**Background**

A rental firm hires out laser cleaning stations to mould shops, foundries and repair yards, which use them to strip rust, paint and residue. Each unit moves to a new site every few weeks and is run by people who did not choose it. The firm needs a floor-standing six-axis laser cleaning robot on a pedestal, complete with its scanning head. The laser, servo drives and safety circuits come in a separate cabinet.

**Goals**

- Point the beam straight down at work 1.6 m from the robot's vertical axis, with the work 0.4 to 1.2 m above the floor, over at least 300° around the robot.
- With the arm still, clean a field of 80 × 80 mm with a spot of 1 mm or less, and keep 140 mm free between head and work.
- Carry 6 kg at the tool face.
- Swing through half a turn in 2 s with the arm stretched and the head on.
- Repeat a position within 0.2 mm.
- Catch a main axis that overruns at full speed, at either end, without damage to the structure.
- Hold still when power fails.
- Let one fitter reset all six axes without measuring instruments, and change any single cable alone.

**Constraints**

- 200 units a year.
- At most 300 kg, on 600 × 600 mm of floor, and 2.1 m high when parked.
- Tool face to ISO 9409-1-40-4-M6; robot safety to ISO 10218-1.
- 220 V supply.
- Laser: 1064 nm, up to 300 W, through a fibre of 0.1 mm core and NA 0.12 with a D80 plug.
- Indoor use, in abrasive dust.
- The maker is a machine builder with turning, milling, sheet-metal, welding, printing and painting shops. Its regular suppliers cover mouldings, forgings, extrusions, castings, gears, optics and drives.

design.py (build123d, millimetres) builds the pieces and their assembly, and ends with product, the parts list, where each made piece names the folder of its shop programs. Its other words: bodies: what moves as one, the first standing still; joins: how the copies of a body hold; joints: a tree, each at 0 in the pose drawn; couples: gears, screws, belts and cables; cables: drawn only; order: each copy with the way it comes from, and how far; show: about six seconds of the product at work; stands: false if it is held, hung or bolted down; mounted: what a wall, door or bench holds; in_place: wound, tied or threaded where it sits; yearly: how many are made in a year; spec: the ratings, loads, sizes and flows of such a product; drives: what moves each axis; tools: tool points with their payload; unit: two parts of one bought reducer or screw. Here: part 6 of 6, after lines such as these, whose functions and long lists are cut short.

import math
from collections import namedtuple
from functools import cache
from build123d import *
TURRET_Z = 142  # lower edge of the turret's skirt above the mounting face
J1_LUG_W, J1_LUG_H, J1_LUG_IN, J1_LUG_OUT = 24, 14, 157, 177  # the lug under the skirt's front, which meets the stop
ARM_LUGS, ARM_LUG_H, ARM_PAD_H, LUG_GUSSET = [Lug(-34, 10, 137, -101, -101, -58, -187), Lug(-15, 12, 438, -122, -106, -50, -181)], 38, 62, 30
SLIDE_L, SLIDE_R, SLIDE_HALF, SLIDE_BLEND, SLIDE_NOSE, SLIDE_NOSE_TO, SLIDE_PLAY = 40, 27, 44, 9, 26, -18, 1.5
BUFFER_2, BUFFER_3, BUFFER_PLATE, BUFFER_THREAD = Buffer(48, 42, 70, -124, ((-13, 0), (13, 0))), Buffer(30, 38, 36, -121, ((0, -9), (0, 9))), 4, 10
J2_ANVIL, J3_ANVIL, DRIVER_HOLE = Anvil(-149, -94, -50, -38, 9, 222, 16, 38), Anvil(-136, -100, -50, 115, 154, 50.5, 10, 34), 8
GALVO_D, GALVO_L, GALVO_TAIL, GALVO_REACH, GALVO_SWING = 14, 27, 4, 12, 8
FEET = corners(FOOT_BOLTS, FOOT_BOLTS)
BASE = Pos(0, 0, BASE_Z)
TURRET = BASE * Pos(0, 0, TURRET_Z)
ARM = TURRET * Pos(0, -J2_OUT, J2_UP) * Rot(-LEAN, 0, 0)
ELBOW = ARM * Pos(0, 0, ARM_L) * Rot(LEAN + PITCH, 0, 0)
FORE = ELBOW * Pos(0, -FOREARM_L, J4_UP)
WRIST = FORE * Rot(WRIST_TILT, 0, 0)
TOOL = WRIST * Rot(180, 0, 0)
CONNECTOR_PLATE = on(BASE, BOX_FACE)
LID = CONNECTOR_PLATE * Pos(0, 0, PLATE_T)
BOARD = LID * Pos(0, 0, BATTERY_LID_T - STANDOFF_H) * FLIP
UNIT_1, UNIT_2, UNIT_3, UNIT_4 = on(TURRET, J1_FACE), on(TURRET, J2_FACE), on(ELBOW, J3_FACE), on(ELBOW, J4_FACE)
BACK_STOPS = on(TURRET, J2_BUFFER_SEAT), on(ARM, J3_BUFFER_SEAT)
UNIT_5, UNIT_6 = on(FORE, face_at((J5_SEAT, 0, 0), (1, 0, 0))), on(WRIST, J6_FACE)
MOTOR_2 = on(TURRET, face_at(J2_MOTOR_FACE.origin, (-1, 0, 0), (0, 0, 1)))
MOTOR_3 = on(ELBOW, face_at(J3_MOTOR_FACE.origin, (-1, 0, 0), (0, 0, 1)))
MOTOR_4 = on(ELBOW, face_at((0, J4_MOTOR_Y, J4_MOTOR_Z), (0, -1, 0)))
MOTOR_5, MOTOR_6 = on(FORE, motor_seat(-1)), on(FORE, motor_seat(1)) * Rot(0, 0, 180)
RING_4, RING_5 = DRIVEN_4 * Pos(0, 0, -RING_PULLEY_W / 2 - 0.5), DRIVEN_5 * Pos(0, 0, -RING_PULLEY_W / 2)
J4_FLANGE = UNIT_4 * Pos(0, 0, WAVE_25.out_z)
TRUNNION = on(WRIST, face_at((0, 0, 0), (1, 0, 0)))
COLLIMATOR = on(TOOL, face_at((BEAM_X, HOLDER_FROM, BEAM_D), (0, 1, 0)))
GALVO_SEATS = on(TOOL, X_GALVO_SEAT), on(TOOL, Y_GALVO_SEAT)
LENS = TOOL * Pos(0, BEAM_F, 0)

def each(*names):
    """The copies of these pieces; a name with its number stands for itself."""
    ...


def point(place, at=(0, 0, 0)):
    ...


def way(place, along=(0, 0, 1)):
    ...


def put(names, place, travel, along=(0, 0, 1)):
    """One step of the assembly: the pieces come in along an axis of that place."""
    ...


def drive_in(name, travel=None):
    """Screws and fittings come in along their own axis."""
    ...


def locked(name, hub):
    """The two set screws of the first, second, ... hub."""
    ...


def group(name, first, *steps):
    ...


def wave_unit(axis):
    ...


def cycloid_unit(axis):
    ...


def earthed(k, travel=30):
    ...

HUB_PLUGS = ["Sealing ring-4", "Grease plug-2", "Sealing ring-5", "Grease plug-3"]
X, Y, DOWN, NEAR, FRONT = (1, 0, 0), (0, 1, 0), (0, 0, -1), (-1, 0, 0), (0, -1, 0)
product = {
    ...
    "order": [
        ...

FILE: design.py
        group("base", "Base", put("Stop slide", BASE, 60), put("Waist buffer", BASE, 60), drive_in("Stop rod", 245), drive_in("Stop rod screw", 20), drive_in("Drain plug", 15),
              drive_in("Output O-ring-1", 10), put(each("Deck plug")[:4], BASE, 15)),
        group("J1 tube", "J1 tube", {"put": each("J1 tube O-ring"), "in_place": "opened"}),
        group("waist", "Turret", put("J1 lip seal", TURRET, 100, DOWN), put("@J1 unit", TURRET, 100, DOWN), drive_in("J1 case screw", 50), put("@base", BASE, 60, DOWN),
              drive_in("J1 output screw", 130), put("@J1 tube", BASE, 240, DOWN), drive_in("J1 tube screw", 100),
              *earthed(1, 100)),
        put("@waist", BASE, 30), put(each("Deck plug")[4:], TURRET, 15), *earthed(2),
        *[{"put": each(name), "path": [[0, 0, lift], [0, 130, 0]]} for name, lift in (("Power clip", 3), ("Encoder clip", 3), ("Bundle screw", 14))],
        *[{"put": [copy], "path": [[0, 0, 45], [math.copysign(80, x), 0, 0]]} for name in ("Base washer", "Base bolt") for copy, (x, _) in zip(each(name), FEET)],
        group("connector plate", "Connector plate", put(["Power connector", "Encoder connector"], CONNECTOR_PLATE, 30), drive_in("Connector screw"),
              drive_in("Earth bar"), drive_in("Earth bar washer"), drive_in("Earth bar screw")),
        put("@connector plate", CONNECTOR_PLATE, 40), drive_in("Connector plate screw"),
        group("battery board", "Battery board", put("Cell holder", BOARD, 20), put("Cell", BOARD, 20)),
        group("battery lid", "Battery lid", put("Standoff", LID, 12), put("@battery board", BOARD, 20), drive_in("Board screw")), put("@battery lid", LID, 40), drive_in("Battery lid screw"),
        drive_in("Lower fitting"), drive_in("Lower fitting screw"),
        *[drive_in(copy, 10) for copy in ("Grease nipple-1", "Sealing ring-1", "Grease plug-1", "Grease nipple-2", "Sealing ring-2", "Relief fitting-1", "Motor O-ring-1", "Motor O-ring-2")],
        group("J1 motor", ["Main motor-1", "Main motor rotor-1"], put("J1 pinion", TURRET, 60, DOWN), drive_in("Pinion washer"), drive_in("Pinion screw")),
        put("@J1 motor", TURRET, 70), drive_in("J1 motor screw", 35),
        group("J2 unit", cycloid_unit("J2")[:2], {"put": each("J2 O-ring"), "in_place": "opened"}), put("@J2 unit", UNIT_2, 60), drive_in("J2 case screw", 50),
        group("J2 motor", ["Main motor-2", "Main motor rotor-2"], put("J2 reducer input", MOTOR_2, 60), drive_in("J2 input screw", 60)),
        put("@J2 motor", TURRET, 130, X), drive_in("J2 motor screw"),
        put("Chest lid", TURRET, 10), drive_in("Chest screw", 12), drive_in("Chest grommet", 12), drive_in("Buffer"), put(each("Buffer screw")[:2], BACK_STOPS[0], 80),
        group("lower arm", "Lower arm", put(["Output O-ring-2", "Output O-ring-3"], ARM, 10, X), *[drive_in(copy, 15) for copy in HUB_PLUGS],
              drive_in("Elbow buffer"), put(each("Buffer screw")[2:], BACK_STOPS[1], 50)),
        put("@lower arm", ARM, 50, NEAR), drive_in("J2 output screw", 70),
        group("J3 unit", cycloid_unit("J3")[:2], {"put": each("J3 O-ring"), "in_place": "opened"}),
        group("J3 motor", ["J3 motor", "J3 motor rotor"], put("J3 reducer input", MOTOR_3, 40), drive_in("J3 input screw", 50)),
        group("J4 unit", wave_unit("J4"), put("J4 pulley", RING_4, 20), drive_in("J4 pulley screw")),
        group("J4 motor", ["J4 motor", "J4 motor rotor"], put("J4 motor plate", MOTOR_4, 40), drive_in("J4 motor screw"), put("J4 motor pulley", MOTOR_4, 30), *locked("Pulley set screw", 1)),
        group("J4 flange", "J4 flange", put("J4 tube", J4_FLANGE, 130), drive_in("J4 tube screw", 50), drive_in("Forearm dowel")),
        group("elbow", "Elbow", put("@J3 unit", UNIT_3, 40), drive_in("J3 case screw", 50), drive_in("J3 motor O-ring", 10), put("@J3 motor", ELBOW, 140, X), drive_in("J3 motor screw", 20),
              *[drive_in(copy, 10) for copy in ("Grease nipple-3", "Sealing ring-3", "Relief fitting-2")],
              put("@J4 unit", UNIT_4, 100), drive_in("J4 housing screw", 60),
              put("@J4 motor", ELBOW, 130, Y), {"put": each("J4 belt"), "in_place": "wound"}, drive_in("J4 plate screw", 110), put("@J4 flange", UNIT_4, 110), drive_in("J4 flange screw", 60),
              drive_in("Upper fitting"), drive_in("Upper fitting screw")),
        put("@elbow", ARM, 50, X), drive_in("J3 output screw", 70),
        put("Forearm", FORE, 40, FRONT), drive_in("Forearm washer"), drive_in("Forearm screw", 35), drive_in("Fork plug-1"), drive_in("Fork plug-2"),
        drive_in("Wrist clip", 20), drive_in("Wrist clip screw", 20), put("Bridge plate", FORE, 20, FRONT), drive_in("Bridge screw"),
        group("J5 unit", "J5 ring", put(wave_unit("J5"), UNIT_5, 50), drive_in("J5 housing screw"), put("J5 pulley", RING_5, 20), drive_in("J5 pulley screw")),
        group("J6 unit", wave_unit("J6"), put("Gear stub", WRIST, 20), drive_in("Stub screw"), put("Mitre gear-2", WRIST, 20), *locked("Mitre set screw", 2)),
        group("trunnion", "Trunnion", put(["Fork bearing inner", "Fork bearing outer"], TRUNNION, 60, DOWN), put(["Cross bearing inner-1", "Cross bearing outer-1"], TRUNNION, 20, DOWN),
              put(["Cross bearing inner-2", "Cross bearing outer-2"], TRUNNION, 20), put("Cross shaft", TRUNNION, 90, DOWN), put("Mitre gear-1", TRUNNION, 20, DOWN), *locked("Mitre set screw", 1),
              put("Shim", TRUNNION, 30), put("Cross pulley", TRUNNION, 30), *locked("Pulley set screw", 4)),
        put("Wrist", FORE, 130, FRONT), put("@J5 unit", FORE, 70, NEAR), drive_in("J5 ring screw"), drive_in("J5 output screw", 150),
        put("@J6 unit", TOOL, 80), drive_in("J6 housing screw"), put("@trunnion", TRUNNION, 100), drive_in("Trunnion screw", 40),

        *[step for axis, k, place in (("J5", 1, MOTOR_5), ("J6", 2, MOTOR_6)) for step in (
            group(f"{axis} motor", [f"Wrist motor-{k}", f"Wrist motor rotor-{k}"], put(f"Wrist motor plate-{k}", place, 30), put([f"Wrist motor screw-{2 * k - 1}", f"Wrist motor screw-{2 * k}"], place, 12, DOWN),
                  put(f"{axis} motor pulley", place, 30), *locked("Pulley set screw", k + 1)),
            put(f"@{axis} motor", place, 160), {"put": each(f"{axis} belt"), "in_place": "wound"}, put([f"Wrist plate screw-{2 * k - 1}", f"Wrist plate screw-{2 * k}"], place, 30))],
        group("tool flange", "Tool flange", put("Output dowel", TOOL, 20, DOWN)), put("@tool flange", TOOL, 20), drive_in("Tool flange screw"),
        group("J6 cap", "J6 cap", put("J6 lip seal", TOOL, 20)), put("@J6 cap", TOOL, 40), drive_in("J6 cap screw"),
        drive_in("Lower clip", 70), drive_in("Upper clip", 70), drive_in("Clip screw", 80), *earthed(3, 80), drive_in("Arm cover"), drive_in("Arm cover screw"),
        put("Elbow cover", ELBOW, 80, Y), drive_in("Elbow cover screw"), drive_in("Elbow grommet", 12), drive_in("Motor gasket", 80),
        put("Near cover", FORE, 30, NEAR), drive_in("Near cover screw"), put("Far cover", FORE, 30, X), drive_in("Far cover screw"),
        group("collimator", "Collimator barrel", put("Collimator lens-1", COLLIMATOR, 30), put("Collimator spacer", COLLIMATOR, 30), put("Collimator lens-2", COLLIMATOR, 30), put("Collimator ring", COLLIMATOR, 20)),
        group("lens", "Lens barrel", *[put(name, LENS, 30, DOWN) for name in ("Third scan lens", "Lens spacer", "Second scan lens", "Small lens spacer", "First scan lens", "Lens O-ring", "Lens plate")],
              drive_in("Lens barrel screw"), put("Window O-ring", LENS, 40), put("Window", LENS, 40), put("Window ring", LENS, 40)),
        group("scanner", "Scan housing", put(["Galvanometer-1", "Mirror"], GALVO_SEATS[0], 50), put(each("Galvanometer screw")[:2], GALVO_SEATS[0], 20),
              put(["Galvanometer-2", "Long mirror"], GALVO_SEATS[1], 60), put(each("Galvanometer screw")[2:], GALVO_SEATS[1], 20),
              drive_in("Driver card"), drive_in("Card screw"), drive_in("Scanner plug", 12), put("@lens", TOOL, 20), drive_in("Lens plate screw")),
        group("head", "Holder", put(each("Tool dowel")[3:], TOOL, 20), put("@collimator", TOOL, 40, FRONT), put("Fibre socket", TOOL, 20, FRONT), drive_in("Socket screw"), drive_in("Holder set screw"),
              put("Holder cap", TOOL, 20, DOWN), drive_in("Holder cap screw"), drive_in("Neck screw"),
              put("@scanner", TOOL, 30, Y), drive_in("Head screw", 100), put("Head lid", TOOL, 20, DOWN), drive_in("Head lid screw"), drive_in("Head front"), drive_in("Head front screw")),
        group("adapter", "Adapter", put("Tool dowel-1", TOOL, 20, DOWN), put(["Tool dowel-2", "Tool dowel-3"], TOOL, 20)),
        put("@adapter", TOOL, 20), drive_in("Adapter screw"), put("Bracket", TOOL, 20), drive_in("Bracket screw"),
        put("@head", TOOL, 30, DOWN), drive_in("Holder screw"),
    ],
    "show": [
        {"move": {"J1": -30, "J2": 28, "J3": 12, "J5": -43.5}, "seconds": 1.2},
        {"move": {"J1": 25, "scan X": GALVO_SWING, "scan Y": -GALVO_SWING}, "seconds": 1.2, "steady": True},
        {"move": {"J2": 20, "J3": 24, "J5": -47.5, "scan X": -GALVO_SWING}, "seconds": 0.4},
        {"move": {"J1": -30, "scan X": GALVO_SWING, "scan Y": GALVO_SWING}, "seconds": 1.2, "steady": True},
        {"move": {"J1": 0, "J2": 10, "J3": 5, "J4": 35, "J5": -30, "J6": -45, "scan X": -GALVO_SWING}, "seconds": 1},
        {"move": {"J1": 0, "J2": 0, "J3": 0, "J4": 0, "J5": 0, "J6": 0, "scan X": 0, "scan Y": 0}, "seconds": 1},
    ],
    "stands": False,
    "mounted": each("Floor plate", "Anchor"),
    "spec": {"grams": 270000,
             "volts": 220, "mates": [["Tool flange-1", "PCD 40"]],
             # the payload, and both halves of each stop as the stretched arm runs into it at full speed with the drive at its peak
             "loads": [{"on": "Tool flange-1", "newtons": 59, "way": [0, 0, -1]},
                       *[{"on": copy, "newtons": newtons, "way": way(place, along), "at": point(place, at)} for copy, newtons, place, along, at in (
                           ("Stop slide-1", 40000, BASE, X, (-SLIDE_NOSE / 2, (J1_LUG_IN + J1_LUG_OUT) / 2, TURRET_Z - J1_LUG_H / 2)),
                           ("Turret-1", 40000, TURRET, X, (-J1_LUG_W / 2, -(J1_LUG_IN + J1_LUG_OUT) / 2, -J1_LUG_H / 2)),
                           ("Turret-1", 60000, BACK_STOPS[0], DOWN, (0, 0, 0)), ("Lower arm-1", 60000, ARM, FRONT, (BUFFER_2.x, ARM_LUGS[0].back, ARM_LUGS[0].z)),
                           ("Lower arm-1", 25000, BACK_STOPS[1], DOWN, (0, 0, 0)),
                           ("Elbow-1", 25000, ELBOW, (0, 0, 1), (BUFFER_3.x, (J3_ANVIL.front + J3_ANVIL.back) / 2, J3_ANVIL.face)))]]},
}
